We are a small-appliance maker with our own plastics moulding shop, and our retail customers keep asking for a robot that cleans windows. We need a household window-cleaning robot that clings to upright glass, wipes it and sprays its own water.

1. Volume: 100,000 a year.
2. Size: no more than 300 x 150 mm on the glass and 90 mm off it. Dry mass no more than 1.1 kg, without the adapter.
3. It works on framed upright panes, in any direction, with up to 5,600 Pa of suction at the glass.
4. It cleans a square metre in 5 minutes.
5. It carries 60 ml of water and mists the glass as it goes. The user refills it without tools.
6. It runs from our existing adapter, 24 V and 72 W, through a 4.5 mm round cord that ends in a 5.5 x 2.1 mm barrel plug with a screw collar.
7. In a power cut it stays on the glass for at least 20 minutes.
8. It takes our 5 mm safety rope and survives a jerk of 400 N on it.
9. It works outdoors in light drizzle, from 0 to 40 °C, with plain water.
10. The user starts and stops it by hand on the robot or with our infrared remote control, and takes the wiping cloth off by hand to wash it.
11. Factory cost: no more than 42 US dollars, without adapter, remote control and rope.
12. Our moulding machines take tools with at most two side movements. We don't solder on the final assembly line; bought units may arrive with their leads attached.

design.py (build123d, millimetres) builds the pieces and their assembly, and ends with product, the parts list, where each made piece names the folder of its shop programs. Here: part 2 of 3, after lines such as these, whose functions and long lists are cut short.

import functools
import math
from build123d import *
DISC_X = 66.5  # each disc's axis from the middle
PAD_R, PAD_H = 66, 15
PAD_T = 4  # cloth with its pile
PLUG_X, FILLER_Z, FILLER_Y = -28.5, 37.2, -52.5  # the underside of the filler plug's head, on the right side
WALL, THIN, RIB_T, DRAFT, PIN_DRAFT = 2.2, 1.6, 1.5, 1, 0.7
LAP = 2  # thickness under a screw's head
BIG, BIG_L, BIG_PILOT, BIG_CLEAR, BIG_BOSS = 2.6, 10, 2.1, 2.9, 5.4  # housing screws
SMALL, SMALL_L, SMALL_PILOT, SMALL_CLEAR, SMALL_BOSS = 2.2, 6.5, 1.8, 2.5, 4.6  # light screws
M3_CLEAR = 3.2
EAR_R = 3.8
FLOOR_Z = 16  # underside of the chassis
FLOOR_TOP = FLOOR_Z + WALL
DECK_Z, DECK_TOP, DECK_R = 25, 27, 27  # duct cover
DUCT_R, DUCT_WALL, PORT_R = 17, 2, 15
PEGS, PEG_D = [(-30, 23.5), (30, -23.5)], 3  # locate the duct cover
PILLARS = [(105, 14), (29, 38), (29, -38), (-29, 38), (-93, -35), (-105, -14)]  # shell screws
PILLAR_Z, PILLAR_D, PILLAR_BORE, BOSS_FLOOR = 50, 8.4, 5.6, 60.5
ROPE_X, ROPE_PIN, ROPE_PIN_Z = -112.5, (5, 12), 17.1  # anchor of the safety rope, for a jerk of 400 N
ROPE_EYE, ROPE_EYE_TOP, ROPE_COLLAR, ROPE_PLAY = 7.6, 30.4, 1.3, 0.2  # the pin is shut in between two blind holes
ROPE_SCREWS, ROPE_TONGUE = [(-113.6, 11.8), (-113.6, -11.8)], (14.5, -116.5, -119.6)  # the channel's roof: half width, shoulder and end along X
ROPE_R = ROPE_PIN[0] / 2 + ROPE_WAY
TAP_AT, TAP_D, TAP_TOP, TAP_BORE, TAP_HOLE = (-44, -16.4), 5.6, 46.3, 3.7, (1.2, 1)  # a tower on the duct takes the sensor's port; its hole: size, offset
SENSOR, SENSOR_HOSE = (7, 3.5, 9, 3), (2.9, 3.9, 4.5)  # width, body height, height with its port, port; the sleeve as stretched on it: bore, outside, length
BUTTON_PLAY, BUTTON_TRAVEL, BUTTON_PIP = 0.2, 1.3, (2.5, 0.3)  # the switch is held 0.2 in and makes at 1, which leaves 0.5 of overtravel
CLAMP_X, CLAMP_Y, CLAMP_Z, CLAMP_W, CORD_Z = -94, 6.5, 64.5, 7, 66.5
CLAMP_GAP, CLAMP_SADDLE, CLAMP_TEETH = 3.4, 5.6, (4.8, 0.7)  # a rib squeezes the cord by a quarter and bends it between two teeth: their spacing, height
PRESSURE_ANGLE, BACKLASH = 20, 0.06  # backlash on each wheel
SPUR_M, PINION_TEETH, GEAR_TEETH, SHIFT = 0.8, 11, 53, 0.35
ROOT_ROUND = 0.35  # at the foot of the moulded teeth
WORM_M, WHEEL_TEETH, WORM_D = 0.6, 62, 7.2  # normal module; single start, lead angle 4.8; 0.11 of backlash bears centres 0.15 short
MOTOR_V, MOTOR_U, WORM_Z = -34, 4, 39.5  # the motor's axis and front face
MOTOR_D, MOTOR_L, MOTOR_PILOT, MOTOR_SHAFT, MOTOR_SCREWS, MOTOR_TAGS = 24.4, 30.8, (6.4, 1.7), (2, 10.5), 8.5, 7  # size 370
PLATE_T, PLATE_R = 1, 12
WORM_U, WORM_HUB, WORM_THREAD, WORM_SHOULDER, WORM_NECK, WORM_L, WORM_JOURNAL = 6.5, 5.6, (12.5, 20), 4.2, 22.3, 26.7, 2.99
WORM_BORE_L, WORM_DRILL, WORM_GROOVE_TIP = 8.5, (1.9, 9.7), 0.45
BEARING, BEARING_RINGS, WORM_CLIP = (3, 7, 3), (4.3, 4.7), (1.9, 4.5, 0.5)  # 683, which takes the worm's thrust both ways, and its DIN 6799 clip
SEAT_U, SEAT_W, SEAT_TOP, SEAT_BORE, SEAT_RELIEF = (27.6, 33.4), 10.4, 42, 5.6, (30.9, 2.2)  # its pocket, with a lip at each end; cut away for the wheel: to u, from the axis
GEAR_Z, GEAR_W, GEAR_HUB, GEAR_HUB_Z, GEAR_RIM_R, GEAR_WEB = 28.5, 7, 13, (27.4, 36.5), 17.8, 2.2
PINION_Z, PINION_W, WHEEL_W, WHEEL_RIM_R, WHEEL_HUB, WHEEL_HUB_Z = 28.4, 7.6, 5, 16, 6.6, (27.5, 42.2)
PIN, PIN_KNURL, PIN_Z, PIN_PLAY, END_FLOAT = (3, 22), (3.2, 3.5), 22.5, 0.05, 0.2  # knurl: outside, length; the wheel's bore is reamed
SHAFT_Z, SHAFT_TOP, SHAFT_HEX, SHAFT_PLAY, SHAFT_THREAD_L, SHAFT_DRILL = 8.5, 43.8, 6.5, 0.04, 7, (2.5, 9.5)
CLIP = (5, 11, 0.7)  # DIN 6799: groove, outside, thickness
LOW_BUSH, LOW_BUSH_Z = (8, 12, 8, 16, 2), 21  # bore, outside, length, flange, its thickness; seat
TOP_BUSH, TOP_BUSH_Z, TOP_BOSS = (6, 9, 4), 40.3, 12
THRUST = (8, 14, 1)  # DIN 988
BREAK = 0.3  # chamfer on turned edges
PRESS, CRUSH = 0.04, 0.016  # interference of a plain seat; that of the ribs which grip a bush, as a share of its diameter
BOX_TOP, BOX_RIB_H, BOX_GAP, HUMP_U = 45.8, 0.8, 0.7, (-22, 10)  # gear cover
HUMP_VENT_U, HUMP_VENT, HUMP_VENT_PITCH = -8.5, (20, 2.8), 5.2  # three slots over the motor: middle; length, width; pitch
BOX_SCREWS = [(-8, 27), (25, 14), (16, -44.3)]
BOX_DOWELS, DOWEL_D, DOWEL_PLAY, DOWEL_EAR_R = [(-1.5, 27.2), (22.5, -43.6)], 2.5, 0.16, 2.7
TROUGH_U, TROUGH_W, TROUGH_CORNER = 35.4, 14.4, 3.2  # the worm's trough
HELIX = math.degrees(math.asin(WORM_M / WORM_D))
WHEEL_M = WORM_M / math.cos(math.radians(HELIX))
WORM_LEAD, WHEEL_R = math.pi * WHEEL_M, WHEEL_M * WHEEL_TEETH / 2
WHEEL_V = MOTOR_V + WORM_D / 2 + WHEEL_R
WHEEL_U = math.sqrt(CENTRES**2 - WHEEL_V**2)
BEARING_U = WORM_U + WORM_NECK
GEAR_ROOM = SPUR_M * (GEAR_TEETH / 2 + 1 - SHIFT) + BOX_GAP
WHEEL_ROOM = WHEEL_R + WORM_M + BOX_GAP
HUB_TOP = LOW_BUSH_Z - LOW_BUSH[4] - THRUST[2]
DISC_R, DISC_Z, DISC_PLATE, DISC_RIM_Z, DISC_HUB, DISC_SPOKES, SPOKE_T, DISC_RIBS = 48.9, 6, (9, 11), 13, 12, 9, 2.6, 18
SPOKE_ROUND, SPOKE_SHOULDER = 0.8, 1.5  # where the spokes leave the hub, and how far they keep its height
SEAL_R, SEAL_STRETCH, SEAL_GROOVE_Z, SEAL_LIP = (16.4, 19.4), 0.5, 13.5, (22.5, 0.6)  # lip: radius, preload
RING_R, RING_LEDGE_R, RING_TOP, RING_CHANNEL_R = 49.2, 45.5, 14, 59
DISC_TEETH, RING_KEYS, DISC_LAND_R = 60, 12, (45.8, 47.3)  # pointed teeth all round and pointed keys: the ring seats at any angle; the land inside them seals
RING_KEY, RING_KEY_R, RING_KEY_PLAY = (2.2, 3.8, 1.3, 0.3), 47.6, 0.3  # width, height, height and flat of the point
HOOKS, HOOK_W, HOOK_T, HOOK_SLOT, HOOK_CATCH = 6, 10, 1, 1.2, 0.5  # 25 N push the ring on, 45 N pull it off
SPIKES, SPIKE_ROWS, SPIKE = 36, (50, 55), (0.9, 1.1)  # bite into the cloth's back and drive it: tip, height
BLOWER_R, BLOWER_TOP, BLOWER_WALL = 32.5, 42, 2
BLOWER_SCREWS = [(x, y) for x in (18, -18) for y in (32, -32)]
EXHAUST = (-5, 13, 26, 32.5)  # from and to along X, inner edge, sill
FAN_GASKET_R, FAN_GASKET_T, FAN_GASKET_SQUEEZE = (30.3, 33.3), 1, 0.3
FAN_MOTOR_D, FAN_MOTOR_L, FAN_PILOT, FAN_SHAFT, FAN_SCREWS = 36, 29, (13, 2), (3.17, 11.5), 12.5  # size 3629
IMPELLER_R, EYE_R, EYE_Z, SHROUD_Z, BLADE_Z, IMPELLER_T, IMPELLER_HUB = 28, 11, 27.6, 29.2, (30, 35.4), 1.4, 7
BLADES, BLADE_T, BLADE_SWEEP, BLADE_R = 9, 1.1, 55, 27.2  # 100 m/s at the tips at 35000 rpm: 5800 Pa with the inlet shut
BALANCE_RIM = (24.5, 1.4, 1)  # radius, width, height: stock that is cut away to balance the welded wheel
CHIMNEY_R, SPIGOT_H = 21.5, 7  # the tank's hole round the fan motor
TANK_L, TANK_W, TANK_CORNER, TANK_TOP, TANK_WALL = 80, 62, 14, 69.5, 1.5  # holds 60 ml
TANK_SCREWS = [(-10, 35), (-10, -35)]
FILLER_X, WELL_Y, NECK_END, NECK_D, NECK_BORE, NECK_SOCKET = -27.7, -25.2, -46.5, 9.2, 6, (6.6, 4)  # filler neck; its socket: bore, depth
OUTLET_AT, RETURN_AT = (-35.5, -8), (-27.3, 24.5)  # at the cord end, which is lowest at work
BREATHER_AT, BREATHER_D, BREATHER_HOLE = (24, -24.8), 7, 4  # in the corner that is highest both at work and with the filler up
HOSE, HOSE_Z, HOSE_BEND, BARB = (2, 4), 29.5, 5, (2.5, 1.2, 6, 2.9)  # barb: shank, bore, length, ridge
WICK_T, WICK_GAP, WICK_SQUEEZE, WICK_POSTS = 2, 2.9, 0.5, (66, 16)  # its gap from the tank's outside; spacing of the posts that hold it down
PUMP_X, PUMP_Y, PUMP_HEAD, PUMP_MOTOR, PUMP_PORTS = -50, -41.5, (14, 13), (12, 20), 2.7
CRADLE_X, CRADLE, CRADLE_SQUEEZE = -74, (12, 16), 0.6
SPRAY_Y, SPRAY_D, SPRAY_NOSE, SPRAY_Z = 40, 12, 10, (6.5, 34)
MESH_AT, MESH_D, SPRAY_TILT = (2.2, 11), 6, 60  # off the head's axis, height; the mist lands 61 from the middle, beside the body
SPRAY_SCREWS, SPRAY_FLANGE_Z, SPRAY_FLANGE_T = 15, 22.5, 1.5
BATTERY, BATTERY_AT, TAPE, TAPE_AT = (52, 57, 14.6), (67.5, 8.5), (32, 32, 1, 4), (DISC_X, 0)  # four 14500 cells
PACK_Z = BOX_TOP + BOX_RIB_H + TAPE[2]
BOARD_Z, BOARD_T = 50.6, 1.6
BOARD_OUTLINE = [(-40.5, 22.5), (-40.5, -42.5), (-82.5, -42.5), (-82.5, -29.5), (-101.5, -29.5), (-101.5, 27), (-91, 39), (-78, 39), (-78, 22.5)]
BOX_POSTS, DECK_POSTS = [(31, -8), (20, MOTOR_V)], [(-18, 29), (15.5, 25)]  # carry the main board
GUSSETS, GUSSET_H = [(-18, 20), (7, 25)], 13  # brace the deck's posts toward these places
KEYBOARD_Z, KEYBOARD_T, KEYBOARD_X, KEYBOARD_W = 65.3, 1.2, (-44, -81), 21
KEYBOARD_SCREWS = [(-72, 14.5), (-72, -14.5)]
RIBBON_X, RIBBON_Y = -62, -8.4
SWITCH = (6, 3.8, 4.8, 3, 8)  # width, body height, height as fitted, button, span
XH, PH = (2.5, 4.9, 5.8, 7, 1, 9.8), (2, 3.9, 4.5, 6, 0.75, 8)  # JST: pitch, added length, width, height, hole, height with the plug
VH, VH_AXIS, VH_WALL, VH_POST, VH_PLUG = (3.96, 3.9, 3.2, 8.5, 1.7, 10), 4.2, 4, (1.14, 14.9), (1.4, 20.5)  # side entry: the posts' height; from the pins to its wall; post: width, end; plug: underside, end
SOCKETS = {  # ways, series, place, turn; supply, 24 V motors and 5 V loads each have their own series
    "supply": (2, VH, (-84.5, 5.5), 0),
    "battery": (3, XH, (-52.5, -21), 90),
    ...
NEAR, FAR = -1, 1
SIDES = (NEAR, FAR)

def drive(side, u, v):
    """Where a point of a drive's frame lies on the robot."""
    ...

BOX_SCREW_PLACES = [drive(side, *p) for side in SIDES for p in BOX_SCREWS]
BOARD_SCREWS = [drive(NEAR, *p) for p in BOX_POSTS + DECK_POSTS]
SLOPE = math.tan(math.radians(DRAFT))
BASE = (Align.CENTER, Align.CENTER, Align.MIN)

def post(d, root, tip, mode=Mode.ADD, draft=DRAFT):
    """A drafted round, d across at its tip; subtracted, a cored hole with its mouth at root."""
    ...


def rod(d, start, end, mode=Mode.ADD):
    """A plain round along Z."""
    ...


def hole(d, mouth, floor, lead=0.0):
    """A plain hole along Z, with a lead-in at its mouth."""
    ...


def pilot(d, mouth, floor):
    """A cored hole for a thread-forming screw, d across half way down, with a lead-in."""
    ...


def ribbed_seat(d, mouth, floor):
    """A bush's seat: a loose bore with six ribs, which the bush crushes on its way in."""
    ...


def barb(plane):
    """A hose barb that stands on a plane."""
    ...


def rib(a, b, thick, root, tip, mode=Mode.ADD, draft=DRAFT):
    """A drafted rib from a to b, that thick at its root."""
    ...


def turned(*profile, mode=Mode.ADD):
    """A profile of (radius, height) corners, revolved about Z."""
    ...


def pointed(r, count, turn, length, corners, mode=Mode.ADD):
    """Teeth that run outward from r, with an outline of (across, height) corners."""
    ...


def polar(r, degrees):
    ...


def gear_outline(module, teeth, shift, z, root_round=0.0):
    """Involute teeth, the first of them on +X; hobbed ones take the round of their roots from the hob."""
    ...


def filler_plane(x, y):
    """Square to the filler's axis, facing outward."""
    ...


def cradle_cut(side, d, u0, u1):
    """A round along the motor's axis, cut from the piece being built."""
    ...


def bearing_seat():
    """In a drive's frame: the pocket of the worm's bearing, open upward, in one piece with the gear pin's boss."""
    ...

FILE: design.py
def make_duct_cover():
    wing, (half, shoulder, nose) = MOTOR_V - MOTOR_D / 2 - THIN - 0.9, ROPE_TONGUE
    with BuildPart() as cover:
        with BuildSketch(Plane.XY.offset(DECK_Z)):
            SlotCenterToCenter(2 * DISC_X, 2 * DECK_R)
            Circle(FAN_GASKET_R[1])
            reach = WHEEL_U + WHEEL_ROOM + 2.6
            for side in SIDES:
                corners = [(HUMP_U[0] - 1.5, 0), (HUMP_U[0] - 1.5, wing), (19, wing), (TROUGH_U - 2.5, MOTOR_V - 7.8), (TROUGH_U + 1, MOTOR_V - 4), (reach - 1, -22), (reach, WHEEL_V), (reach - 3, 2), (BOX_SCREWS[1][0] + 2, BOX_SCREWS[1][1])]
                Polygon(*[drive(side, *p) for p in corners], align=None)
                u, v = DECK_POSTS[0]  # the deck widens gently to this post's ear
                Polygon(*[drive(side, *p) for p in ((u + 14, DECK_R - 1), (u + 0.8, v + EAR_R + 0.2), (u - 0.8, v + EAR_R + 0.2), (u - 32, DECK_R - 1))], align=None)
                Polygon(*[drive(side, *p) for p in ((0, 0), (BOX_SCREWS[1][0] + 3, BOX_SCREWS[1][1] + 2.6), (DECK_POSTS[1][0] + 3, DECK_POSTS[1][1] + 2.6))], align=None)  # a web between two ears
            with Locations(*BOX_SCREW_PLACES, *BLOWER_SCREWS, *[drive(side, *p) for side in SIDES for p in DECK_POSTS]):
                Circle(EAR_R + 0.4)
            with Locations(*[drive(side, *p) for side in SIDES for p in BOX_DOWELS]):
                Circle(DOWEL_EAR_R)
            edge = [(-DISC_X, half), (shoulder, half), (shoulder, ROPE_R - 0.2), (nose, ROPE_R - 2.5)]  # roofs the rope's channel, and holds the top of its pin
            Polygon(*edge, *[(x, -y) for x, y in edge[::-1]], align=None)
            with Locations(*PILLARS):
                Circle(PILLAR_D / 2 + 0.7, mode=Mode.SUBTRACT)
        extrude(amount=DECK_TOP - DECK_Z)
        turned((BLOWER_R - BLOWER_WALL - 1.7, DECK_TOP), (BLOWER_R - BLOWER_WALL - 0.25, DECK_TOP), (BLOWER_R - BLOWER_WALL - 0.3, DECK_TOP + 1.8), (BLOWER_R - BLOWER_WALL - 0.7, DECK_TOP + 2.4), (BLOWER_R - BLOWER_WALL - 1.6, DECK_TOP + 2.4))  # pilots the blower housing
        turned((EYE_R + 2, DECK_TOP), (EYE_R + 3.3, DECK_TOP), (EYE_R + 3.2, SHROUD_Z - 0.7), (EYE_R + 2.1, SHROUD_Z - 0.7))  # labyrinth round the impeller's eye
        hole(2 * EYE_R, DECK_Z, DECK_TOP, 0.8)
        for side in SIDES:
            with Locations(drive(side, 0, 0)):
                post(LOW_BUSH[3], DECK_Z, LOW_BUSH_Z)
                ribbed_seat(LOW_BUSH[1], LOW_BUSH_Z, DECK_TOP)
            with Locations(drive(side, WHEEL_U, WHEEL_V)):
                post(PIN[0] + 3.2, DECK_Z, PIN_Z - 1.2)
                post(PIN[0] + 3.2, DECK_TOP, WHEEL_HUB_Z[0] - END_FLOAT)
                hole(PIN[0] - PRESS, WHEEL_HUB_Z[0] - END_FLOAT, PIN_Z)
                post(PIN[0] - PRESS, WHEEL_HUB_Z[0] - END_FLOAT, DECK_TOP - 1, Mode.SUBTRACT, 12)
            for u in (HUMP_U[0] + 4, MOTOR_U - 1.1):
                rib(drive(side, u, MOTOR_V - 11), drive(side, u, MOTOR_V + 11), 2, DECK_TOP, WORM_Z - 6.5)
            cradle_cut(side, MOTOR_D + 0.1, HUMP_U[0], MOTOR_U)
            for way in (1, -1):  # the motor plate stands between these lugs and the front cradle
                u = MOTOR_U + PLATE_T + 1.05
                rib(drive(side, u, MOTOR_V + way * 5), drive(side, u, MOTOR_V + way * 11), 1.9, DECK_TOP, DECK_TOP + 5)
            with Locations(Location(drive(side, 0, 0), 90 - 90 * side)):
                add(bearing_seat())
            with Locations(drive(side, sum(SEAT_U) / 2, MOTOR_V)):  # cores it from below
                post(2.6, DECK_Z, WORM_Z - BEARING[1] / 2 - THIN, Mode.SUBTRACT)
            with Locations(*[drive(side, *p) for p in BOX_DOWELS]):
                post(DOWEL_D, DECK_TOP, DECK_TOP + LAP, draft=0.5)
                post(DOWEL_D - 1, DECK_TOP + LAP, DECK_TOP + LAP + 1, draft=26)
        for side in SIDES:
            for start, end in zip(DECK_POSTS, GUSSETS):
                rib(drive(side, *start), drive(side, *end), RIB_T, DECK_TOP, DECK_TOP + GUSSET_H, draft=PIN_DRAFT)
        with Locations(*[drive(NEAR, *p) for p in DECK_POSTS]):
            post(SMALL_BOSS + 0.2, DECK_TOP, BOARD_Z, draft=0.6)
            pilot(SMALL_PILOT, BOARD_Z, BOARD_Z - 6.3)
            post(2.6, DECK_Z, BOARD_Z - 7.8, Mode.SUBTRACT, 0.8)
        with Locations(*[drive(FAR, *p) for p in DECK_POSTS]):  # rests under the battery
            post(SMALL_BOSS + 0.4, DECK_TOP, PACK_Z, draft=0.6)
            post(2.6, DECK_Z, BOX_TOP, Mode.SUBTRACT, 0.8)
        with Locations(TAP_AT):
            post(TAP_D, DECK_TOP, TAP_TOP, draft=0.6)
            post(TAP_BORE - 2 * (TAP_TOP - DECK_TOP) * math.tan(math.radians(0.6)), TAP_TOP, DECK_TOP, Mode.SUBTRACT, 0.6)
            post(TAP_BORE - 0.1, TAP_TOP, TAP_TOP - 1.1, Mode.SUBTRACT, 30)
        with Locations((TAP_AT[0], TAP_AT[1] + TAP_HOLE[1])):
            hole(TAP_HOLE[0], DECK_Z, DECK_TOP)
        with Locations(*BOX_SCREW_PLACES, *BLOWER_SCREWS):
            hole(BIG_CLEAR, DECK_Z, DECK_TOP)
        with Locations(*PEGS):
            hole(PEG_D, DECK_Z, DECK_TOP, 0.4)
        with Locations((ROPE_X, 0)):
            post(ROPE_EYE, DECK_TOP, ROPE_EYE_TOP)
            hole(ROPE_PIN[0] + ROPE_PLAY, DECK_Z, ROPE_PIN_Z + ROPE_PIN[1] + 0.15, 0.3)
        with Locations(*ROPE_SCREWS):
            hole(SMALL_CLEAR, DECK_Z, DECK_TOP)
    return cover.part


# ================================================================ disc drive


def hump_limits(front):
    """The drafted ends of the motor's hump."""
    with BuildPart() as limits:
        rib((HUMP_U[0], MOTOR_V), (front, MOTOR_V), 2 * MOTOR_D, DECK_TOP, WORM_Z + MOTOR_D)
    return limits.part


@functools.cache
def gear_case(wall):
    """The room of the gears, worm and motor, grown by a wall."""
    top, r, lean = BOX_TOP - THIN + wall, MOTOR_D / 2 + 0.15 + wall, SLOPE * (WORM_Z - DECK_TOP)
    with BuildPart() as hump:
        with BuildSketch(Plane.YZ.offset(HUMP_U[0] - 1)):
            with BuildLine():
                Polyline((MOTOR_V - r, WORM_Z), (MOTOR_V - r - lean, DECK_TOP), (MOTOR_V + r + lean, DECK_TOP), (MOTOR_V + r, WORM_Z))
                ThreePointArc((MOTOR_V + r, WORM_Z), (MOTOR_V, WORM_Z + r), (MOTOR_V - r, WORM_Z))
            make_face()
        extrude(amount=HUMP_U[1] - HUMP_U[0] + 2)
        add(hump_limits(HUMP_U[1] - THIN + wall), mode=Mode.INTERSECT)
    with BuildPart() as case:
        post(2 * (GEAR_ROOM + wall), DECK_TOP, top)
        with Locations((WHEEL_U, WHEEL_V)):
            post(2 * (WHEEL_ROOM + wall), DECK_TOP, top)
        with BuildSketch(Plane.XY.offset(DECK_TOP)) as trough:
            end, side = TROUGH_U - THIN + wall, MOTOR_V - TROUGH_W / 2 + THIN - wall
            Polygon((0, side), (end, side), (end, WHEEL_V), (0, WHEEL_V), align=None)
            fillet(trough.vertices().sort_by(Axis((0, 0, 0), (1, -1, 0)))[-1], TROUGH_CORNER + wall)
        extrude(amount=top - DECK_TOP, taper=DRAFT)
        add(hump.part)
        if wall < THIN:  # the wall between gear and motor ends blunt
            rib((-9.5 - wall, -GEAR_ROOM + 1), (0, -GEAR_ROOM + 1), 5, DECK_TOP, top)
    return case.part


def hump_vents():
    with BuildPart() as vents:
        with BuildSketch(Plane.XY.offset(WORM_Z + 8)):
            with Locations((HUMP_VENT_U, MOTOR_V)), GridLocations(0, HUMP_VENT_PITCH, 1, 3):
                SlotOverall(*HUMP_VENT)
        extrude(amount=MOTOR_D / 2)
    return vents.part


def make_gear_cover():
    """In its drive's frame."""
    ceiling, rib_top = BOX_TOP - THIN, BOX_TOP + BOX_RIB_H
    with BuildPart() as cover:
        add(gear_case(THIN))
        with BuildSketch(Plane.XY.offset(DECK_TOP)):
            for u, v in BOX_SCREWS:
                inward = Vector(0, 1) if v < MOTOR_V else -Vector(u, v).normalized()
                with Locations(Location((u + 2 * inward.X, v + 2 * inward.Y), math.degrees(math.atan2(inward.Y, inward.X)))):
                    SlotCenterToCenter(4, 2 * EAR_R)
            for (u, v), (screw_u, screw_v) in zip(BOX_DOWELS, BOX_SCREWS[::2]):
                SlotCenterPoint(((u + screw_u) / 2, (v + screw_v) / 2), (u, v), 2 * DOWEL_EAR_R)
                with Locations((u, v - math.copysign(2, v))):
                    Rectangle(2 * DOWEL_EAR_R - 0.2, 4)
        extrude(amount=LAP)
        add(gear_case(0), mode=Mode.SUBTRACT)
        with BuildSketch(Plane.XY.offset(BOX_TOP)):  # stiffening grid and the pads over the bush and the pin
            with GridLocations(12, 0, 3, 1):
                Rectangle(1, 2 * GEAR_ROOM)
            with GridLocations(0, 12, 1, 3):
                Rectangle(2 * GEAR_ROOM, 1)
            Circle(GEAR_ROOM - 1, mode=Mode.INTERSECT)
            Circle(9)
            with Locations((WHEEL_U, WHEEL_V)):
                Circle(3.1)
        extrude(amount=BOX_RIB_H)
        post(TOP_BOSS, ceiling, TOP_BUSH_Z)
        ribbed_seat(TOP_BUSH[1], TOP_BUSH_Z, TOP_BUSH_Z + TOP_BUSH[2])
        with Locations((WHEEL_U, WHEEL_V)):
            post(PIN[0] + 3.2, ceiling, WHEEL_HUB_Z[1] + END_FLOAT)
            hole(PIN[0] + 0.1, WHEEL_HUB_Z[1] + END_FLOAT, PIN_Z + PIN[1] + 0.3, 0.3)
        rib((SEAT_U[0], MOTOR_V), (TROUGH_U - 1, MOTOR_V), 3, ceiling, SEAT_TOP + 0.3)  # a saddle keeps the worm's bearing down in its pocket
        add(Solid.make_cylinder(BEARING[1] / 2 + 0.03, BEARING[2] + 0.1, Plane((BEARING_U - 0.05, MOTOR_V, WORM_Z), z_dir=(1, 0, 0))), mode=Mode.SUBTRACT)
        add(hump_vents(), mode=Mode.SUBTRACT)
        for way in (1, -1):  # bear on the front of the motor plate
            rib((MOTOR_U + PLATE_T + 0.15, MOTOR_V + way * 5.5), (HUMP_U[1] - 1, MOTOR_V + way * 5.5), RIB_T, WORM_Z + 11.8, WORM_Z + 6)
        with Locations(*BOX_POSTS):
            post(SMALL_BOSS, BOX_TOP, BOARD_Z)
            pilot(SMALL_PILOT, BOARD_Z, BOX_TOP - 0.7)
        with Locations(*BOX_SCREWS):
            hole(BIG_CLEAR, DECK_TOP, DECK_TOP + LAP)
        with Locations(*BOX_DOWELS):
            hole(DOWEL_D + DOWEL_PLAY, DECK_TOP, DECK_TOP + LAP, 0.3)
    return cover.part


def make_motor_plate():
    """About the motor's axis; its foot is toward -Y."""
    with BuildPart() as plate:
        with BuildSketch() as outline:
            Circle(PLATE_R)
            Rectangle(2 * PLATE_R, WORM_Z - DECK_TOP, align=(Align.CENTER, Align.MAX))
            fillet(outline.vertices().group_by(Axis.Y)[0], 1)
            Circle(MOTOR_PILOT[0] / 2 + 0.05, mode=Mode.SUBTRACT)
            with GridLocations(0, 2 * MOTOR_SCREWS, 1, 2):
                Circle(M3_CLEAR / 2, mode=Mode.SUBTRACT)
        extrude(amount=PLATE_T)
    return plate.part


WORM_TIP, WORM_ROOT = WORM_D / 2 + WORM_M, WORM_D / 2 - 1.25 * WORM_M
WORM_FLANK = (WORM_TIP - WORM_HUB / 2) * math.tan(math.radians(30))  # the cone at the start of the thread
WORM_GROOVE = (WORM_NECK + BEARING[2], WORM_NECK + BEARING[2] + WORM_CLIP[2] + 0.1)  # for the clip
WHEEL_TWIST = math.degrees(WHEEL_W * math.tan(math.radians(HELIX)) / WHEEL_R)


def drilled(d, mouth, tip):
    """A hole up along Z that ends in the point of a 118 degree drill."""
    turned((0, mouth), (d / 2, mouth), (d / 2, tip - 0.3 * d), (0, tip), mode=Mode.SUBTRACT)


def make_worm():
    """Along Z from the end that faces the motor; right-handed, a groove on +X at the start of the thread."""
    (start, end), hub, journal, groove = WORM_THREAD, WORM_HUB / 2, WORM_JOURNAL / 2, WORM_GROOVE
    spread = (WORM_TIP + 0.1 - WORM_ROOT) * math.tan(math.radians(PRESSURE_ANGLE))
    section = [(WORM_ROOT, -WORM_GROOVE_TIP / 2), (WORM_TIP + 0.1, -WORM_GROOVE_TIP / 2 - spread), (WORM_TIP + 0.1, WORM_GROOVE_TIP / 2 + spread), (WORM_ROOT, WORM_GROOVE_TIP / 2)]
    turn = Solid.sweep(Face(Wire.make_polygon([(r, 0, z) for r, z in section])), Edge.make_helix(WORM_LEAD, WORM_LEAD, WORM_D / 2), is_frenet=True)
    with BuildPart() as worm:
        turned((0, 0), (hub - BREAK, 0), (hub, BREAK), (hub, start - WORM_FLANK), (WORM_TIP, start), (WORM_TIP, end), (WORM_SHOULDER / 2, end), (WORM_SHOULDER / 2, WORM_NECK),
               (journal, WORM_NECK), (journal, groove[0]), (WORM_CLIP[0] / 2, groove[0]), (WORM_CLIP[0] / 2, groove[1]), (journal, groove[1]), (journal, WORM_L - BREAK), (journal - BREAK, WORM_L), (0, WORM_L))
        for k in range(-1, math.ceil((end - start) / WORM_LEAD) + 1):
            with Locations((0, 0, start + k * WORM_LEAD)):
                add(turn, mode=Mode.SUBTRACT)
        drilled(WORM_DRILL[0], 0, WORM_DRILL[1])
        hole(MOTOR_SHAFT[0], 0, WORM_BORE_L, BREAK)
    return worm.part


def make_worm_wheel():
    """Wheel and pinion in one, at their height over the glass; the wheel's teeth lean by the worm's lead angle, right-handed."""
    wheel_z = WORM_Z - WHEEL_W / 2
    with BuildPart() as wheel:
        add(Solid.extrude_linear_with_rotation(gear_outline(WHEEL_M, WHEEL_TEETH, 0, wheel_z), (0, 0, wheel_z), (0, 0, WHEEL_W), WHEEL_TWIST))
        post(2 * WHEEL_RIM_R, wheel_z + WHEEL_W, wheel_z + 2, Mode.SUBTRACT)
        extrude(gear_outline(SPUR_M, PINION_TEETH, SHIFT, PINION_Z, ROOT_ROUND), PINION_W)
        post(SPUR_M * (PINION_TEETH + 2 + 2 * SHIFT) + 0.6, wheel_z, PINION_Z + PINION_W, draft=10)
        post(WHEEL_HUB - 0.8, PINION_Z, WHEEL_HUB_Z[0], draft=20)
        post(WHEEL_HUB, wheel_z + 2, WHEEL_HUB_Z[1])
        hole(PIN[0] + PIN_PLAY, *WHEEL_HUB_Z, 0.4)
    return wheel.part


def hexagon(across, start, end, mode=Mode.ADD):
    corners = [(*polar(across / math.sqrt(3), 60 * k), start) for k in range(6)]
    extrude(Face(Wire.make_polygon(corners)), end - start, dir=(0, 0, 1), mode=mode)


def make_output_gear():
    middle = GEAR_Z + GEAR_W / 2
    with BuildPart() as gear:
        extrude(gear_outline(SPUR_M, GEAR_TEETH, -SHIFT, GEAR_Z, ROOT_ROUND), GEAR_W)
        for face, way in ((GEAR_Z, -1), (GEAR_Z + GEAR_W, 1)):
            web = middle + way * GEAR_WEB / 2
            post(2 * GEAR_RIM_R, face, web, Mode.SUBTRACT)
            post(GEAR_HUB, web, GEAR_HUB_Z[way > 0])
            for k in range(6):
                rib(polar(GEAR_HUB / 2 - 1, 60 * k), polar(GEAR_RIM_R + 0.5, 60 * k), RIB_T - 0.2, web, face - way * 0.4)
        hexagon(SHAFT_HEX + 0.05, *GEAR_HUB_Z, Mode.SUBTRACT)
        post(SHAFT_HEX, GEAR_HUB_Z[0], GEAR_HUB_Z[0] + 0.7, Mode.SUBTRACT, 45)
    return gear.part


def make_output_shaft():
    low, top, clip = (LOW_BUSH[0] - SHAFT_PLAY) / 2, (TOP_BUSH[0] - SHAFT_PLAY) / 2, GEAR_HUB_Z[1]
    with BuildPart() as shaft:
        hexagon(SHAFT_HEX, SHAFT_Z, HUB_TOP)
        rod(2 * low, HUB_TOP, GEAR_HUB_Z[0])
        hexagon(SHAFT_HEX, GEAR_HUB_Z[0], clip)
        turned((0, clip), (CLIP[0] / 2, clip), (CLIP[0] / 2, clip + CLIP[2] + 0.05), (top, clip + CLIP[2] + 0.05), (top, SHAFT_TOP - 0.5), (top - 0.5, SHAFT_TOP), (0, SHAFT_TOP))
        hole(3, SHAFT_Z, SHAFT_Z + SHAFT_THREAD_L)  # M3
        drilled(SHAFT_DRILL[0], SHAFT_Z, SHAFT_Z + SHAFT_DRILL[1])
    return shaft.part


DISC_TOP = DISC_PLATE[1]
HUB_FLOOR = SHAFT_Z - 1.5


def make_disc():
    under, (land_in, land_out), (width, height, point, flat) = DISC_PLATE[0], DISC_LAND_R, RING_KEY
    pitch, gap, roof = 2 * math.pi * DISC_R / DISC_TEETH, width / 2 + RING_KEY_PLAY, DISC_Z + height + RING_KEY_PLAY
    with BuildPart() as hub:  # with its spokes, which are deepest where the torque bends them most
        with BuildSketch(Plane.XY.offset(DISC_Z + 0.5)) as star:
            with PolarLocations(0, DISC_SPOKES):
                Rectangle(PORT_R + 0.8, SPOKE_T, align=(Align.MIN, Align.CENTER))
            Circle(DISC_HUB / 2 + SLOPE * (HUB_TOP - DISC_Z - 0.5))
            fillet(star.vertices().sort_by_distance((0, 0, 0))[: 2 * DISC_SPOKES], SPOKE_ROUND)
        extrude(amount=HUB_TOP - DISC_Z - 0.5, taper=DRAFT)
        turned((DISC_HUB / 2 + SPOKE_SHOULDER, HUB_TOP), (PORT_R - 0.5, SEAL_GROOVE_Z - 0.5), (PORT_R + 2, SEAL_GROOVE_Z - 0.5), (PORT_R + 2, HUB_TOP), mode=Mode.SUBTRACT)
    with BuildPart() as disc:
        turned((PORT_R, DISC_Z + 0.5), (PORT_R + 1.4, DISC_Z + 0.5), (PORT_R + 1.5, under), (land_in - 0.1, under), (land_in, DISC_Z), (DISC_R - 0.7, DISC_Z), (DISC_R - 0.05, DISC_Z + 1.4), (DISC_R, DISC_TOP),
               (DISC_R - 0.04, DISC_RIM_Z), (DISC_R - 1.4, DISC_RIM_Z), (DISC_R - 1.5, DISC_TOP), (SEAL_R[1] + 1.4, DISC_TOP), (SEAL_R[1] + 1.3, SEAL_GROOVE_Z), (SEAL_R[1] + 0.05, SEAL_GROOVE_Z), (SEAL_R[1], DISC_TOP), (SEAL_R[0], DISC_TOP), (SEAL_R[0] - 0.05, SEAL_GROOVE_Z), (PORT_R + 0.15, SEAL_GROOVE_Z))
        add(hub.part)
        for k in range(DISC_RIBS):
            angle = 360 * k / DISC_RIBS
            rib(polar(PORT_R + 0.8, angle), polar(land_in + 0.6, angle), RIB_T - 0.2, under, DISC_Z + 0.5)
        hexagon(SHAFT_HEX + 0.05, SHAFT_Z, HUB_TOP, Mode.SUBTRACT)
        post(SHAFT_HEX, HUB_TOP, HUB_TOP - 2, Mode.SUBTRACT, 20)
        hole(6.2, DISC_Z, HUB_FLOOR)
        hole(M3_CLEAR, HUB_FLOOR, SHAFT_Z)
        mouth = (pitch - flat) / 2 - 0.1  # the notches drive the pad ring; between them stand pointed teeth
        notch = [(mouth, DISC_Z), (gap, DISC_Z + point), (gap - 0.05, roof)]
        pointed(land_out, DISC_TEETH, 0, 3, notch + [(-y, z) for y, z in notch[::-1]], Mode.SUBTRACT)
        turned((land_out - 0.5, DISC_Z), (land_out + 0.02, DISC_Z), (land_out + 0.1, roof + 0.2), (land_out - 0.5, roof + 0.2))  # drafts their backs
    return disc.part


def make_disc_seal():
    inner, outer, lip = *SEAL_R, FLOOR_Z + SEAL_LIP[1]
    with BuildPart() as seal:
        turned((inner - SEAL_STRETCH, DISC_TOP), (outer - 0.3, DISC_TOP), (outer - 0.3, SEAL_GROOVE_Z + 0.2), (SEAL_LIP[0], lip - 0.6), (SEAL_LIP[0], lip), (SEAL_LIP[0] - 0.6, lip), (inner + 1, SEAL_GROOVE_Z + 0.2), (inner - SEAL_STRETCH, SEAL_GROOVE_Z + 0.2))
    return seal.part


def make_pad_ring():
    middle, r = PAD_H / 2, PAD_H / 2 - PAD_T
    centre, face, tip = PAD_R - middle, DISC_R + 0.15, DISC_R - HOOK_CATCH
    hook_turn, (width, height, point, flat) = 180 / RING_KEYS, RING_KEY
    with BuildPart() as hooks:  # 45 degrees behind the disc's rim, 30 in front
        ramp = DISC_RIM_Z + 0.05 + HOOK_CATCH
        turned((face - 0.1, DISC_Z), (face + HOOK_T, DISC_Z), (face + HOOK_T - 0.12, PAD_H), (face + 0.1, PAD_H), (tip, ramp + 0.15), (tip, ramp), (face, ramp - face + tip))
        with BuildSketch(Plane.XY.offset(DISC_Z)):
            with PolarLocations(RING_R, HOOKS, hook_turn):
                Rectangle(8, HOOK_W)
        extrude(amount=PAD_H - DISC_Z, taper=DRAFT, mode=Mode.INTERSECT)
    with BuildPart() as ring:
        with BuildSketch(Plane.XZ):
            with BuildLine():
                crest = (centre + polar(r, 60)[0], middle + polar(r, 60)[1])
                Polyline(crest, (RING_CHANNEL_R + 0.1, crest[1]), (RING_CHANNEL_R, DISC_Z), (RING_R + 1.8, DISC_Z), (RING_R + 1.6, RING_TOP), (RING_R + 0.6, RING_TOP),
                         (RING_R + 0.1, RING_TOP - 1), (RING_R, DISC_Z), (RING_LEDGE_R, DISC_Z), (RING_LEDGE_R + 0.1, PAD_T), (centre, PAD_T))
                CenterArc((centre, middle), r, -90, 150)
            make_face()
        revolve(axis=Axis.Z)
        with BuildSketch(Plane.XY.offset(DISC_Z)):  # the wall is broken for each hook
            with PolarLocations(RING_R, HOOKS, hook_turn):
                Rectangle(8, HOOK_W + 2 * HOOK_SLOT)
        extrude(amount=PAD_H - DISC_Z, taper=-DRAFT, mode=Mode.SUBTRACT)
        add(hooks.part)
        key = [(width / 2, DISC_Z - 0.5), (width / 2 - 0.05, DISC_Z + height - point), (flat / 2, DISC_Z + height)]
        pointed(RING_KEY_R, RING_KEYS, 0, 2.4, key + [(-y, z) for y, z in key[::-1]])
        for k, row in enumerate(SPIKE_ROWS):
            with PolarLocations(row, SPIKES, k * 180 / SPIKES):
                post(SPIKE[0], PAD_T, PAD_T - SPIKE[1], draft=20)
    return ring.part


# ================================================================ suction fan

BLOWER_Z = DECK_TOP + FAN_GASKET_T - FAN_GASKET_SQUEEZE
IMPELLER_TOP, IMPELLER_BORE = BLOWER_TOP - 3, FAN_SHAFT[0]


def make_fan_gasket():
    with BuildPart() as gasket:
        with BuildSketch():
            Circle(FAN_GASKET_R[1])
            Circle(FAN_GASKET_R[0], mode=Mode.SUBTRACT)
        extrude(amount=FAN_GASKET_T)
    return gasket.part


@functools.cache
def exhaust_windows():
    start, end, inner, sill = EXHAUST
    with BuildPart() as windows:
        for side in SIDES:
            rib((start, side * (inner + 6)), (end, side * (inner + 6)), 12, sill, BLOWER_TOP + 1, draft=-3)
    return windows.part


def make_blower_housing():
    ceiling, lean = BLOWER_TOP - BLOWER_WALL, SLOPE * (BLOWER_TOP - BLOWER_Z)
    with BuildPart() as housing:
        post(2 * (BLOWER_R - lean), BLOWER_Z, BLOWER_TOP)
        fillet(housing.faces().sort_by(Axis.Z)[-1].edges(), 3.5)
        for x, y in BLOWER_SCREWS:
            with BuildSketch(Plane.XY.offset(BLOWER_Z)):
                with Locations(Location((0.94 * x, 0.94 * y), math.degrees(math.atan2(y, x)))):
                    SlotCenterToCenter(0.12 * math.hypot(x, y), 2 * EAR_R)
            extrude(amount=DECK_TOP + LAP - BLOWER_Z)
        with Locations(*BLOWER_SCREWS):
            rod(BIG_BOSS + 0.6, DECK_TOP, BLOWER_Z)  # feet, which limit the gasket's squeeze
            hole(BIG_CLEAR, DECK_TOP, DECK_TOP + LAP)
        for x, y in TANK_SCREWS:
            rib((0.8 * x, 0.8 * y), (x, y), RIB_T + 0.3, BLOWER_Z, BLOWER_TOP, draft=0.6)
        with Locations(*TANK_SCREWS):
            post(SMALL_BOSS + 0.2, BLOWER_Z, BLOWER_TOP, draft=0.6)
            pilot(SMALL_PILOT, BLOWER_TOP, BLOWER_TOP - 6.3)
            post(2.6, BLOWER_Z, BLOWER_TOP - 7.8, Mode.SUBTRACT)
        with BuildPart(mode=Mode.SUBTRACT) as room:
            post(2 * (BLOWER_R - BLOWER_WALL - lean), BLOWER_Z, ceiling)
            fillet(room.faces().sort_by(Axis.Z)[-1].edges(), 1.5)
        collar = CHIMNEY_R - 1.1
        for k in range(4):  # the collar centres the tank; the slots between its parts send cooling air up the motor
            with BuildSketch(Plane.XY.offset(BLOWER_TOP)):
                with BuildLine(mode=Mode.PRIVATE):
                    arc = CenterArc((0, 0), collar, 90 * k - 18, 36)
                SlotArc(arc, 1.8)
            extrude(amount=SPIGOT_H, taper=DRAFT)
            with BuildSketch(Plane.XY.offset(ceiling)):
                with BuildLine(mode=Mode.PRIVATE):
                    arc = CenterArc((0, 0), (FAN_MOTOR_D / 2 + CHIMNEY_R) / 2, 90 * k + 30, 30)
                SlotArc(arc, 3)
            extrude(amount=BLOWER_WALL, mode=Mode.SUBTRACT)
        hole(FAN_PILOT[0] + 0.1, BLOWER_TOP, ceiling, 0.4)
        with GridLocations(2 * FAN_SCREWS, 0, 2, 1):
            hole(M3_CLEAR, ceiling, BLOWER_TOP)
        add(exhaust_windows(), mode=Mode.SUBTRACT)
    return housing.part


def blades(z, grow=0.0):
    """The backward-curved blades' outlines."""
    with BuildSketch(Plane.XY.offset(z)) as outlines:
        for k in range(BLADES):
            start = 360 * k / BLADES
            with BuildLine(mode=Mode.PRIVATE):
                arc = ThreePointArc(polar(EYE_R + 1.8, start), polar((EYE_R + IMPELLER_R) / 2, start - 0.58 * BLADE_SWEEP), polar(BLADE_R - BLADE_T / 2, start - BLADE_SWEEP))
            SlotArc(arc, BLADE_T + 2 * grow)
    return outlines.sketch


def make_impeller():
    tips, plate = BLADE_Z
    hub, nose = IMPELLER_HUB / 2, BLOWER_TOP - FAN_SHAFT[1]
    with BuildPart() as impeller:
        turned((0, nose), (hub - 0.6, nose), (hub, plate - 1.2), (hub + 1.5, plate), (IMPELLER_R, plate), (IMPELLER_R, plate + IMPELLER_T), (hub, plate + IMPELLER_T), (hub - 0.1, IMPELLER_TOP), (0, IMPELLER_TOP))
        extrude(blades(plate, 0.05), plate - tips, dir=(0, 0, -1), taper=0.6)
        r, width, height = BALANCE_RIM
        turned((r - width / 2, plate + IMPELLER_T), (r + width / 2, plate + IMPELLER_T), (r + width / 2 - 0.1, plate + IMPELLER_T + height), (r - width / 2 + 0.1, plate + IMPELLER_T + height))
        hole(IMPELLER_BORE, IMPELLER_TOP, nose, 0.4)
    return impeller.part


def make_impeller_shroud():
    top = SHROUD_Z + IMPELLER_T - 0.2
    with BuildPart() as shroud:
        turned((EYE_R, EYE_Z), (EYE_R + 1.3, EYE_Z), (EYE_R + 1.4, SHROUD_Z), (IMPELLER_R, SHROUD_Z), (IMPELLER_R, top), (EYE_R + 0.7, top), (EYE_R + 0.05, top - 0.7))
        extrude(blades(BLADE_Z[0], 0.05), top - BLADE_Z[0], mode=Mode.SUBTRACT)  # the blades are welded into these grooves
    return shroud.part

# ================================================================ water

TANK_Z = BLOWER_TOP + TANK_WALL


@functools.cache
def tank_body(inset=0.0):
    with BuildPart() as body:
        with BuildSketch(Plane.XY.offset(TANK_Z)):
            RectangleRounded(TANK_L - 2 * inset, TANK_W - 2 * inset, TANK_CORNER - inset)
        extrude(amount=TANK_TOP - inset - TANK_Z, taper=DRAFT)
        post(2 * (CHIMNEY_R + inset), TANK_TOP, TANK_Z, Mode.SUBTRACT)
        fillet(body.faces().sort_by(Axis.Z)[-1].edges(), 2.2 - inset)
    return body.part


def make_tank():
    with BuildPart() as tank:
        add(tank_body())
        add(tank_body(TANK_WALL), mode=Mode.SUBTRACT)
        with GridLocations(*WICK_POSTS, 2, 2):
            post(2, TANK_TOP - TANK_WALL, TANK_Z + WICK_T - WICK_SQUEEZE, draft=0.6)
        with Locations(BREATHER_AT):
            hole(BREATHER_HOLE, TANK_TOP, TANK_TOP - TANK_WALL)
    return tank.part


def neck(d, start, end):
    """A drafted round along the filler's axis, d across at its start."""
    return Solid.make_cone(d / 2, d / 2 - 0.01 * abs(end - start), abs(end - start), Plane((FILLER_X, start, FILLER_Z), z_dir=(0, end - start, 0)))


def well(d, bottom):
    """The upright part of the filler."""
    return Solid.make_cone(d / 2, d / 2 + SLOPE * (TANK_Z - bottom), TANK_Z - bottom, Plane((FILLER_X, WELL_Y, bottom)))


def well_bore():
    return well(NECK_BORE - 0.2, FILLER_Z - NECK_BORE / 2 - 0.1)


def make_tank_base():
    lip = TANK_WALL + 0.1
    with BuildPart() as base:
        with BuildSketch(Plane.XY.offset(BLOWER_TOP)):
            RectangleRounded(TANK_L, TANK_W, TANK_CORNER)
            for x, y in TANK_SCREWS:
                with Locations((x, y - math.copysign(3, y))):
                    SlotCenterToCenter(6, 6.4, rotation=90)
        extrude(amount=TANK_WALL)
        with BuildSketch(Plane.XY.offset(TANK_Z)):  # lips that locate the tank for welding
            RectangleRounded(TANK_L - 2 * lip, TANK_W - 2 * lip, TANK_CORNER - lip)
            RectangleRounded(TANK_L - 2 * lip - 2, TANK_W - 2 * lip - 2, TANK_CORNER - lip - 1, mode=Mode.SUBTRACT)
            Circle(CHIMNEY_R + lip + 1)
            Circle(CHIMNEY_R + lip, mode=Mode.SUBTRACT)
        extrude(amount=1.2)
        hole(2 * CHIMNEY_R, BLOWER_TOP, TANK_Z, 0.5)
        add([well(NECK_D + 0.2, FILLER_Z - NECK_D / 2 - 0.2), neck(NECK_D, WELL_Y, NECK_END)])
        with Locations((FILLER_X, WELL_Y, FILLER_Z)):
            Box(5, TANK_W / 2 + WELL_Y - 1, BLOWER_TOP - FILLER_Z, align=(Align.CENTER, Align.MAX, Align.MIN))
        add([well_bore(), neck(NECK_BORE, NECK_END, WELL_Y), neck(NECK_SOCKET[0], NECK_END, NECK_END + NECK_SOCKET[1])], mode=Mode.SUBTRACT)
        add(Solid.make_cone(NECK_SOCKET[0] / 2 - 0.1, NECK_SOCKET[0] / 2 + 0.4, 0.7, filler_plane(FILLER_X, NECK_END + 0.7)), mode=Mode.SUBTRACT)
        barb(Plane((*OUTLET_AT, BLOWER_TOP), z_dir=(0, 0, -1)))
        with Locations(RETURN_AT):
            post(BARB[0], BLOWER_TOP, BLOWER_TOP - BARB[2])
        with Locations(OUTLET_AT, RETURN_AT):
            post(BARB[1] - 0.1, TANK_Z, BLOWER_TOP - BARB[2], Mode.SUBTRACT, PIN_DRAFT)
        with Locations(*TANK_SCREWS):
            hole(SMALL_CLEAR, BLOWER_TOP, TANK_Z)
    return base.part


def wick_corners():
    """Each with its radius; the corners at the filler's well and at the return are cut off."""
    x, y, r = TANK_L / 2 - WICK_GAP, TANK_W / 2 - WICK_GAP, TANK_CORNER - WICK_GAP
    cut = -FILLER_X - WELL_Y - NECK_BORE
    return [(x, y, r), (y - cut, y, 2), (-x, cut - x, 2), (-x, x - cut, 2), (y - cut, -y, 2), (x, -y, r)]


def make_wick():
    """Lies over the outlet, and strains the water for the meshes."""
    with BuildPart() as wick:
        with BuildSketch() as outline:
            Polygon(*[(x, y) for x, y, _ in wick_corners()], align=None)
            for x, y, r in wick_corners():
                fillet(outline.vertices().sort_by_distance((x, y, 0))[0], r)
            Circle(CHIMNEY_R + WICK_GAP, mode=Mode.SUBTRACT)
        extrude(amount=WICK_T)
    return wick.part


def make_pump_cradle():
    """Along Z, about the pump's axis; it stands on its side toward -Y."""
    with BuildPart() as cradle:
        with BuildSketch():
            Circle(CRADLE[1] / 2)
            Rectangle(CRADLE[1] + CRADLE_SQUEEZE, HOSE_Z - FLOOR_TOP, align=(Align.CENTER, Align.MAX))
            Circle((PUMP_MOTOR[0] - CRADLE_SQUEEZE) / 2, mode=Mode.SUBTRACT)
        extrude(amount=(CRADLE[0] + CRADLE_SQUEEZE) / 2, both=True)
    return cradle.part


# ================================================================ cord clamp, tape and boards


def make_cord_clamp():
    with BuildPart() as clamp:
        with BuildSketch():
            SlotCenterToCenter(2 * CLAMP_Y, CLAMP_W, rotation=90)
        extrude(amount=-LAP)
        for x in (-CLAMP_TEETH[0] / 2, CLAMP_TEETH[0] / 2):  # two teeth bite into the jacket
            rib((x, -3.5), (x, 3.5), 1.6, 0, CLAMP_TEETH[1], draft=30)
        with GridLocations(0, 2 * CLAMP_Y, 1, 2):
            hole(SMALL_CLEAR, 0, -LAP)
    return clamp.part


def make_battery_tape():
    with BuildPart() as tape:
        with BuildSketch():
            RectangleRounded(TAPE[0], TAPE[1], TAPE[3])
        extrude(amount=TAPE[2])
    return tape.part


def ways(name):
    """Where the contacts of a socket on the main board lie."""
    count, series, (x, y), turn = SOCKETS[name]
    return [(x + polar((k - (count - 1) / 2) * series[0], turn)[0], y + polar((k - (count - 1) / 2) * series[0], turn)[1]) for k in range(count)]


RIBBON_PADS = [(RIBBON_X + PH[0] * (k - 3.5), RIBBON_Y) for k in range(8)]


def main_board_outline():
    with BuildSketch() as outline:
        Polygon(*BOARD_OUTLINE[::-1], align=None)
        fillet(outline.vertices(), 2)
    return outline.sketch


def make_main_board():
    with BuildPart() as board:
        extrude(main_board_outline(), BOARD_T, dir=(0, 0, 1))
        with Locations(*BOARD_SCREWS):
            hole(SMALL_CLEAR, 0, BOARD_T)
        for name, (_, series, _, _) in SOCKETS.items():
            with Locations(*ways(name)):
                hole(series[4], 0, BOARD_T)
    return board.part


def button_board_outline():
    (start, end), (x, y) = KEYBOARD_X, KEYBOARD_SCREWS[0]
    with BuildSketch() as outline:
        with Locations(((start + end) / 2, 0)):
            Rectangle(start - end, KEYBOARD_W)
        with Locations((x, 0)):
            Rectangle(2 * EAR_R, 2 * (y + EAR_R))
        fillet(outline.vertices(), 1.5)
    return outline.sketch


def make_button_board():
    with BuildPart() as board:
        extrude(button_board_outline(), KEYBOARD_T)
        with Locations(*KEYBOARD_SCREWS):
            hole(SMALL_CLEAR, 0, KEYBOARD_T)
    return board.part


# ================================================================ bought parts


def make_tapping_screw(d, length):
    head, high = 0.95 * d, 0.83 * d
    with BuildPart() as screw:
        turned((0, -length), (0.1 * d, -length), (d / 2, 0.8 * d - length), (d / 2, 0), (head, 0), (head, 0.55 * high), (0.65 * head, high), (0, high))
        cross_recess(d, high)
    return screw.part


def cross_recess(d, top):
    with Locations((0, 0, top)):
        Box(d, 0.22 * d, d, mode=Mode.SUBTRACT)
        Box(0.22 * d, d, d, mode=Mode.SUBTRACT)


def make_pan_screw(length):
    """ISO 7045, M3."""
    with BuildPart() as screw:
        turned((0, -length), (1.15, -length), (1.5, 0.35 - length), (1.5, 0), (2.8, 0), (2.8, 1.1), (1.6, 2.4), (0, 2.4))
        cross_recess(2.6, 2.4)
    return screw.part


def make_dowel_pin(d, length):
    with BuildPart() as pin:
        Cylinder(d / 2, length, align=BASE)
        chamfer(pin.edges().filter_by(GeomType.CIRCLE), d / 10)
    return pin.part


def make_gear_pin():
    with BuildPart() as pin:
        add(make_dowel_pin(*PIN))
        with BuildSketch(Plane.XY.offset(0.5)):  # straight knurl
            Polygon(*[polar(PIN[0] / 2 - 0.1 if k % 2 else PIN_KNURL[0] / 2, 15 * k) for k in range(24)], align=None)
        extrude(amount=PIN_KNURL[1])
    return pin.part


def make_sleeve(bore, outside, length, edge=0.1):
    """A plain bush, or a ring of a ball bearing."""
    with BuildPart() as sleeve:
        rod(outside, 0, length)
        hole(bore, 0, length)
        chamfer(sleeve.edges().filter_by(GeomType.CIRCLE), edge)
    return sleeve.part


def make_bush(bore, outside, length, flange, thick):
    """The flange's seat on z = 0, the body toward -Z."""
    with BuildPart() as bush:
        rod(outside, thick - length, thick)
        rod(flange, 0, thick)
        hole(bore, thick - length, thick)
        rims = bush.edges().filter_by(GeomType.CIRCLE).group_by(Axis.Z)
        chamfer(rims[0] + rims[-1], 0.4)
    return bush.part


def make_thrust_washer():
    with BuildPart() as washer:
        rod(THRUST[1], 0, THRUST[2])
        hole(THRUST[0] + 0.1, 0, THRUST[2])
    return washer.part


def make_e_clip(groove, outside, thick):
    with BuildPart() as clip:
        with BuildSketch():
            Circle(outside / 2)
            Circle(groove / 2, mode=Mode.SUBTRACT)
            Rectangle(outside, 0.82 * groove, align=(Align.MIN, Align.CENTER), mode=Mode.SUBTRACT)
        extrude(amount=thick)
    return clip.part


def make_drive_motor():
    """Its front on z = 0, the shaft toward +Z, the screws along Y."""
    with BuildPart() as motor:
        rod(MOTOR_D, -MOTOR_L, 0)
        chamfer(motor.edges().filter_by(GeomType.CIRCLE), 0.6)
        rod(MOTOR_PILOT[0], 0, MOTOR_PILOT[1])
        rod(MOTOR_PILOT[0], -MOTOR_L - 1.2, -MOTOR_L)
        with Locations((0, 0, -MOTOR_L)), GridLocations(2 * MOTOR_TAGS, 0, 2, 1):
            Box(2, 0.4, 2.6, align=(Align.CENTER, Align.CENTER, Align.MAX))
        with GridLocations(0, 2 * MOTOR_SCREWS, 1, 2):
            hole(3, 0, -3.5)
        hole(MOTOR_SHAFT[0] + 0.04, MOTOR_PILOT[1], -MOTOR_L)
    return motor.part


def make_drive_motor_shaft():
    with BuildPart() as shaft:
        rod(MOTOR_SHAFT[0], 0.05 - MOTOR_L, MOTOR_SHAFT[1])
        rod(MOTOR_SHAFT[0] + 0.02, WORM_U - MOTOR_U + 1, MOTOR_SHAFT[1] - 0.5)
    return shaft.part


def make_fan_motor():
    """Its front on z = 0, the shaft toward -Z."""
    with BuildPart() as motor:
        rod(FAN_MOTOR_D, 0, FAN_MOTOR_L)
        chamfer(motor.edges().filter_by(GeomType.CIRCLE), 0.8)
        rod(FAN_PILOT[0], -FAN_PILOT[1], FAN_MOTOR_L + 2.5)
        with PolarLocations(11, 4, 45):
            hole(4, FAN_MOTOR_L, FAN_MOTOR_L - 2)  # cooling holes
        with GridLocations(2 * FAN_SCREWS, 0, 2, 1):
            hole(3, 0, 5)
        hole(FAN_SHAFT[0] + 0.04, -FAN_PILOT[1], FAN_MOTOR_L)
    return motor.part


def make_fan_motor_shaft():
    with BuildPart() as shaft:
        rod(FAN_SHAFT[0], -FAN_SHAFT[1], FAN_MOTOR_L - 0.05)
        rod(FAN_SHAFT[0] + 0.06, 1 - FAN_SHAFT[1], IMPELLER_TOP - BLOWER_TOP - 1)
    return shaft.part


def make_pump():
    """Along Z, the face with its two ports on z = 0."""
    (head_l, head_w), (motor_d, motor_l) = PUMP_HEAD, PUMP_MOTOR
    with BuildPart() as pump:
        with BuildSketch():
            RectangleRounded(head_w, head_w, 3)
        extrude(amount=-head_l)
        rod(motor_d, -head_l - motor_l, -head_l)
        with Locations((0, 0, -head_l - motor_l)), GridLocations(2 * PUMP_PORTS, 0, 2, 1):
            Box(1.5, 0.4, 2, align=(Align.CENTER, Align.CENTER, Align.MAX))
        with GridLocations(2 * PUMP_PORTS, 0, 2, 1):
            barb(Plane.XY)
            hole(BARB[1], BARB[2], -4)
        with Locations((0, 0, -4)):
            Box(2 * PUMP_PORTS + 2, 4, 2, mode=Mode.SUBTRACT)  # the pumping chamber
    return pump.part


def make_spray_head():
    """At its height over the glass; its mesh faces toward +Y and down. Water passes through it from barb to barb."""
    with BuildPart() as head:
        rod(SPRAY_NOSE, SPRAY_Z[0], FLOOR_TOP + 0.1)
        face = Plane((0, *MESH_AT), z_dir=(0, -polar(1, SPRAY_TILT)[1], polar(1, SPRAY_TILT)[0]))
        split(bisect_by=face)
        rod(SPRAY_D, FLOOR_TOP + 0.1, SPRAY_Z[1])
        with BuildSketch(Plane.XY.offset(SPRAY_FLANGE_Z)):
            SlotCenterToCenter(2 * SPRAY_SCREWS, 7)
        extrude(amount=SPRAY_FLANGE_T)
        with GridLocations(2 * SPRAY_SCREWS, 0, 2, 1):
            hole(SMALL_CLEAR, SPRAY_FLANGE_Z, SPRAY_FLANGE_Z + SPRAY_FLANGE_T)
        with BuildSketch(face):
            Circle(MESH_D / 2)
        extrude(amount=0.8, mode=Mode.SUBTRACT)
        for way in SIDES:
            barb(Plane((way * (SPRAY_D / 2 - 0.2), 0, HOSE_Z), z_dir=(way, 0, 0)))
        for way in SIDES:
            add(Solid.make_cylinder(BARB[1] / 2, SPRAY_D / 2 + BARB[2], Plane((0, 0, HOSE_Z), z_dir=(way, 0, 0))), mode=Mode.SUBTRACT)
        hole(2, HOSE_Z + 1, MESH_AT[1])
        add(Solid.make_cylinder(1, 3, face), mode=Mode.SUBTRACT)
    return head.part


def make_hose(*corners):
    with BuildPart() as hose:
        with BuildLine() as path:
            FilletPolyline(*corners, radius=HOSE_BEND)
        with BuildSketch(Plane(corners[0], z_dir=Vector(corners[1]) - Vector(corners[0]))):
            Circle(HOSE[1] / 2)
            Circle(HOSE[0] / 2, mode=Mode.SUBTRACT)
        sweep(path=path.wire())
    return hose.part


def make_suction_hose():
    return make_hose((*OUTLET_AT, BLOWER_TOP - 0.5), (*OUTLET_AT, HOSE_Z), (OUTLET_AT[0] - 1.5, PUMP_Y + PUMP_PORTS, HOSE_Z), (PUMP_X + 0.5, PUMP_Y + PUMP_PORTS, HOSE_Z))


def make_feed_hose():
    return make_hose((PUMP_X + 0.5, PUMP_Y - PUMP_PORTS, HOSE_Z), (-34, PUMP_Y - PUMP_PORTS, HOSE_Z), (-20, -SPRAY_Y, HOSE_Z), (-SPRAY_D / 2 - 0.5, -SPRAY_Y, HOSE_Z))


def make_cross_hose():
    right = [(SPRAY_D / 2 + 0.5, -SPRAY_Y, HOSE_Z), (20, -SPRAY_Y, HOSE_Z), (25.5, -28, HOSE_Z + 4.5), (BLOWER_R + 4.5, -10, HOSE_Z + 4.5)]
    return make_hose(*right, *[(x, -y, z) for x, y, z in right[::-1]])


def make_return_hose():
    """Takes back to the tank the water that the meshes don't use, and any air."""
    return make_hose((-SPRAY_D / 2 - 0.5, SPRAY_Y, HOSE_Z), (-21.3, SPRAY_Y, HOSE_Z), (*RETURN_AT, HOSE_Z + 1.3), (*RETURN_AT, BLOWER_TOP - 0.5))


def make_sensor_hose():
    """A sleeve that lies wholly on the sensor's port, and seals it in the tower."""
    bore, outside, length = SENSOR_HOSE
    with BuildPart() as hose:
        rod(outside, BOARD_Z - SENSOR[1] - length, BOARD_Z - SENSOR[1])
        hole(bore, DECK_TOP, BOARD_Z)
    return hose.part


def make_pressure_sensor():
    """Under the board, its port toward -Z."""
    width, body, height, port = SENSOR
    with BuildPart() as sensor:
        Box(width, width, body, align=(Align.CENTER, Align.CENTER, Align.MAX))
        rod(port, 0.6 - height, -body)
        post(port - 0.8, 0.6 - height, -height, draft=33)
        hole(1, -height, -body)
    return sensor.part


def make_breather():
    with BuildPart() as breather:
        rod(BREATHER_D, 0, 0.3)
    return breather.part


def make_battery():
    with BuildPart() as pack:
        with BuildSketch(Plane.YZ):
            with Locations((0, BATTERY[2] / 2)):
                SlotOverall(BATTERY[1], BATTERY[2])
        extrude(amount=BATTERY[0] / 2, both=True)
        fillet(pack.faces().filter_by(Axis.X).edges(), 1.2)
    return pack.part


def make_switch():
    width, body, _, button, span = SWITCH
    with BuildPart() as switch:
        Box(width, width, body, align=BASE)
        with GridLocations(0, 4, 1, 2):
            Box(span, 0.7, 0.3, align=BASE)
        hole(button + 0.2, body, body - 0.8 - BUTTON_TRAVEL)
    return switch.part


def make_switch_plunger():
    _, body, height, button, _ = SWITCH
    with BuildPart() as plunger:
        rod(button, body - 0.8, height)
    return plunger.part


def make_socket(count, series):
    """A JST header; the slot in one wall keys its plug."""
    pitch, added, width, height, bore, _ = series
    with BuildPart() as socket:
        Box((count - 1) * pitch + added, width, height, align=BASE)
        with Locations((0, 0, 1.5)):
            Box((count - 1) * pitch + added - 1.4, width - 1.4, height, align=BASE, mode=Mode.SUBTRACT)
            Box(1.6, width, height, align=(Align.CENTER, Align.MIN, Align.MIN), mode=Mode.SUBTRACT)
        with GridLocations(pitch, 0, count, 1):
            rod(bore - 0.1, -BOARD_T - 1.4, 0)
    return socket.part


def make_plug(count, series):
    pitch, added, width, _, _, top = series
    with BuildPart() as plug:
        with Locations((0, 0, 1.5)):
            Box((count - 1) * pitch + added - 1.4, width - 1.4 + PRESS, top - 1.5, align=BASE)
            Box(1.4, width / 2, top - 1.5, align=(Align.CENTER, Align.MIN, Align.MIN))
        with Locations((0, 0, top - 1)):
            Box((count - 1) * pitch + added, width - 1.4, 1, align=BASE)
    return plug.part


def make_inlet_socket():
    """JST VH, side entry: its posts point toward -Y, and the tongue under them keys and latches the plug."""
    pitch, added, thick, height, bore, _ = VH
    with BuildPart() as socket:
        with Locations((0, -VH_WALL, 0)):
            Box(pitch + added, thick, height, align=(Align.CENTER, Align.MAX, Align.MIN))
            Box(pitch + 1.8, VH_POST[1] - VH_WALL - 1.5, VH_PLUG[0], align=(Align.CENTER, Align.MAX, Align.MIN))
        with GridLocations(pitch, 0, 2, 1):
            rod(bore - 0.1, -BOARD_T - 1.4, VH_AXIS + VH_POST[0])
            with Locations((0, 0, VH_AXIS)):
                Box(VH_POST[0], VH_POST[1], VH_POST[0], align=(Align.CENTER, Align.MAX, Align.CENTER))
    return socket.part


def make_inlet_plug():
    pitch, added, thick, _, _, top = VH
    with BuildPart() as plug:
        with Locations((0, -VH_WALL - thick, VH_PLUG[0])):
            Box(pitch + added, VH_PLUG[1] - VH_WALL - thick, top - VH_PLUG[0] - 2, align=(Align.CENTER, Align.MAX, Align.MIN))
            Box(pitch, VH_PLUG[1] - VH_WALL - thick - 4, top - VH_PLUG[0], align=(Align.CENTER, Align.MAX, Align.MIN))  # the latch's lever
        with Locations((0, 0, VH_AXIS)), GridLocations(pitch, 0, 2, 1):
            Box(VH_POST[0] - PRESS, VH_POST[1] + 0.5, VH_POST[0] - PRESS, align=(Align.CENTER, Align.MAX, Align.CENTER), mode=Mode.SUBTRACT)
    return plug.part


def make_supply_plug():
    """Barrel 5.5 x 2.1 with a screw collar, along Z from the cord."""
    with BuildPart() as plug:
        turned((0, 0), (3, 0), (4.5, 8), (4.5, 20), (5.5, 20), (5.5, 28), (2.75, 28), (2.75, 36), (1.05, 36), (1.05, 28), (0, 28))
    return plug.part


# ================================================================ the whole robot

STAND = DISC_X + PAD_R


def world(x, y, z):
    return [round(-y, 3), round(-z, 3), round(x + STAND, 3)]


def way(x, y, z):
    return [round(-y, 4), round(-z, 4), round(x, 4)]


def cable(d, finish, corners, bodies=None, radius=None):
    """A cable through corners in the world, each rounded to a little over three diameters."""
    corners, through = [Vector(c) for c in corners], []
    runs = [(b - a).normalized() for a, b in zip(corners, corners[1:])]
    for k, corner in enumerate(corners):
        before, after = runs[max(k - 1, 0)], runs[min(k, len(runs) - 1)]
        reach = (radius or 3.4 * d) * math.tan(math.radians(before.get_angle(after) / 2))
        for point, run in ((corner - before * reach, before), (corner + after * reach, after)) if reach > 0.01 else ((corner, after),):
            through.append([bodies[k] if bodies else "frame", [round(v, 2) for v in point], [round(v, 3) for v in run]])
    return {"d": d, "finish": finish, "through": through}
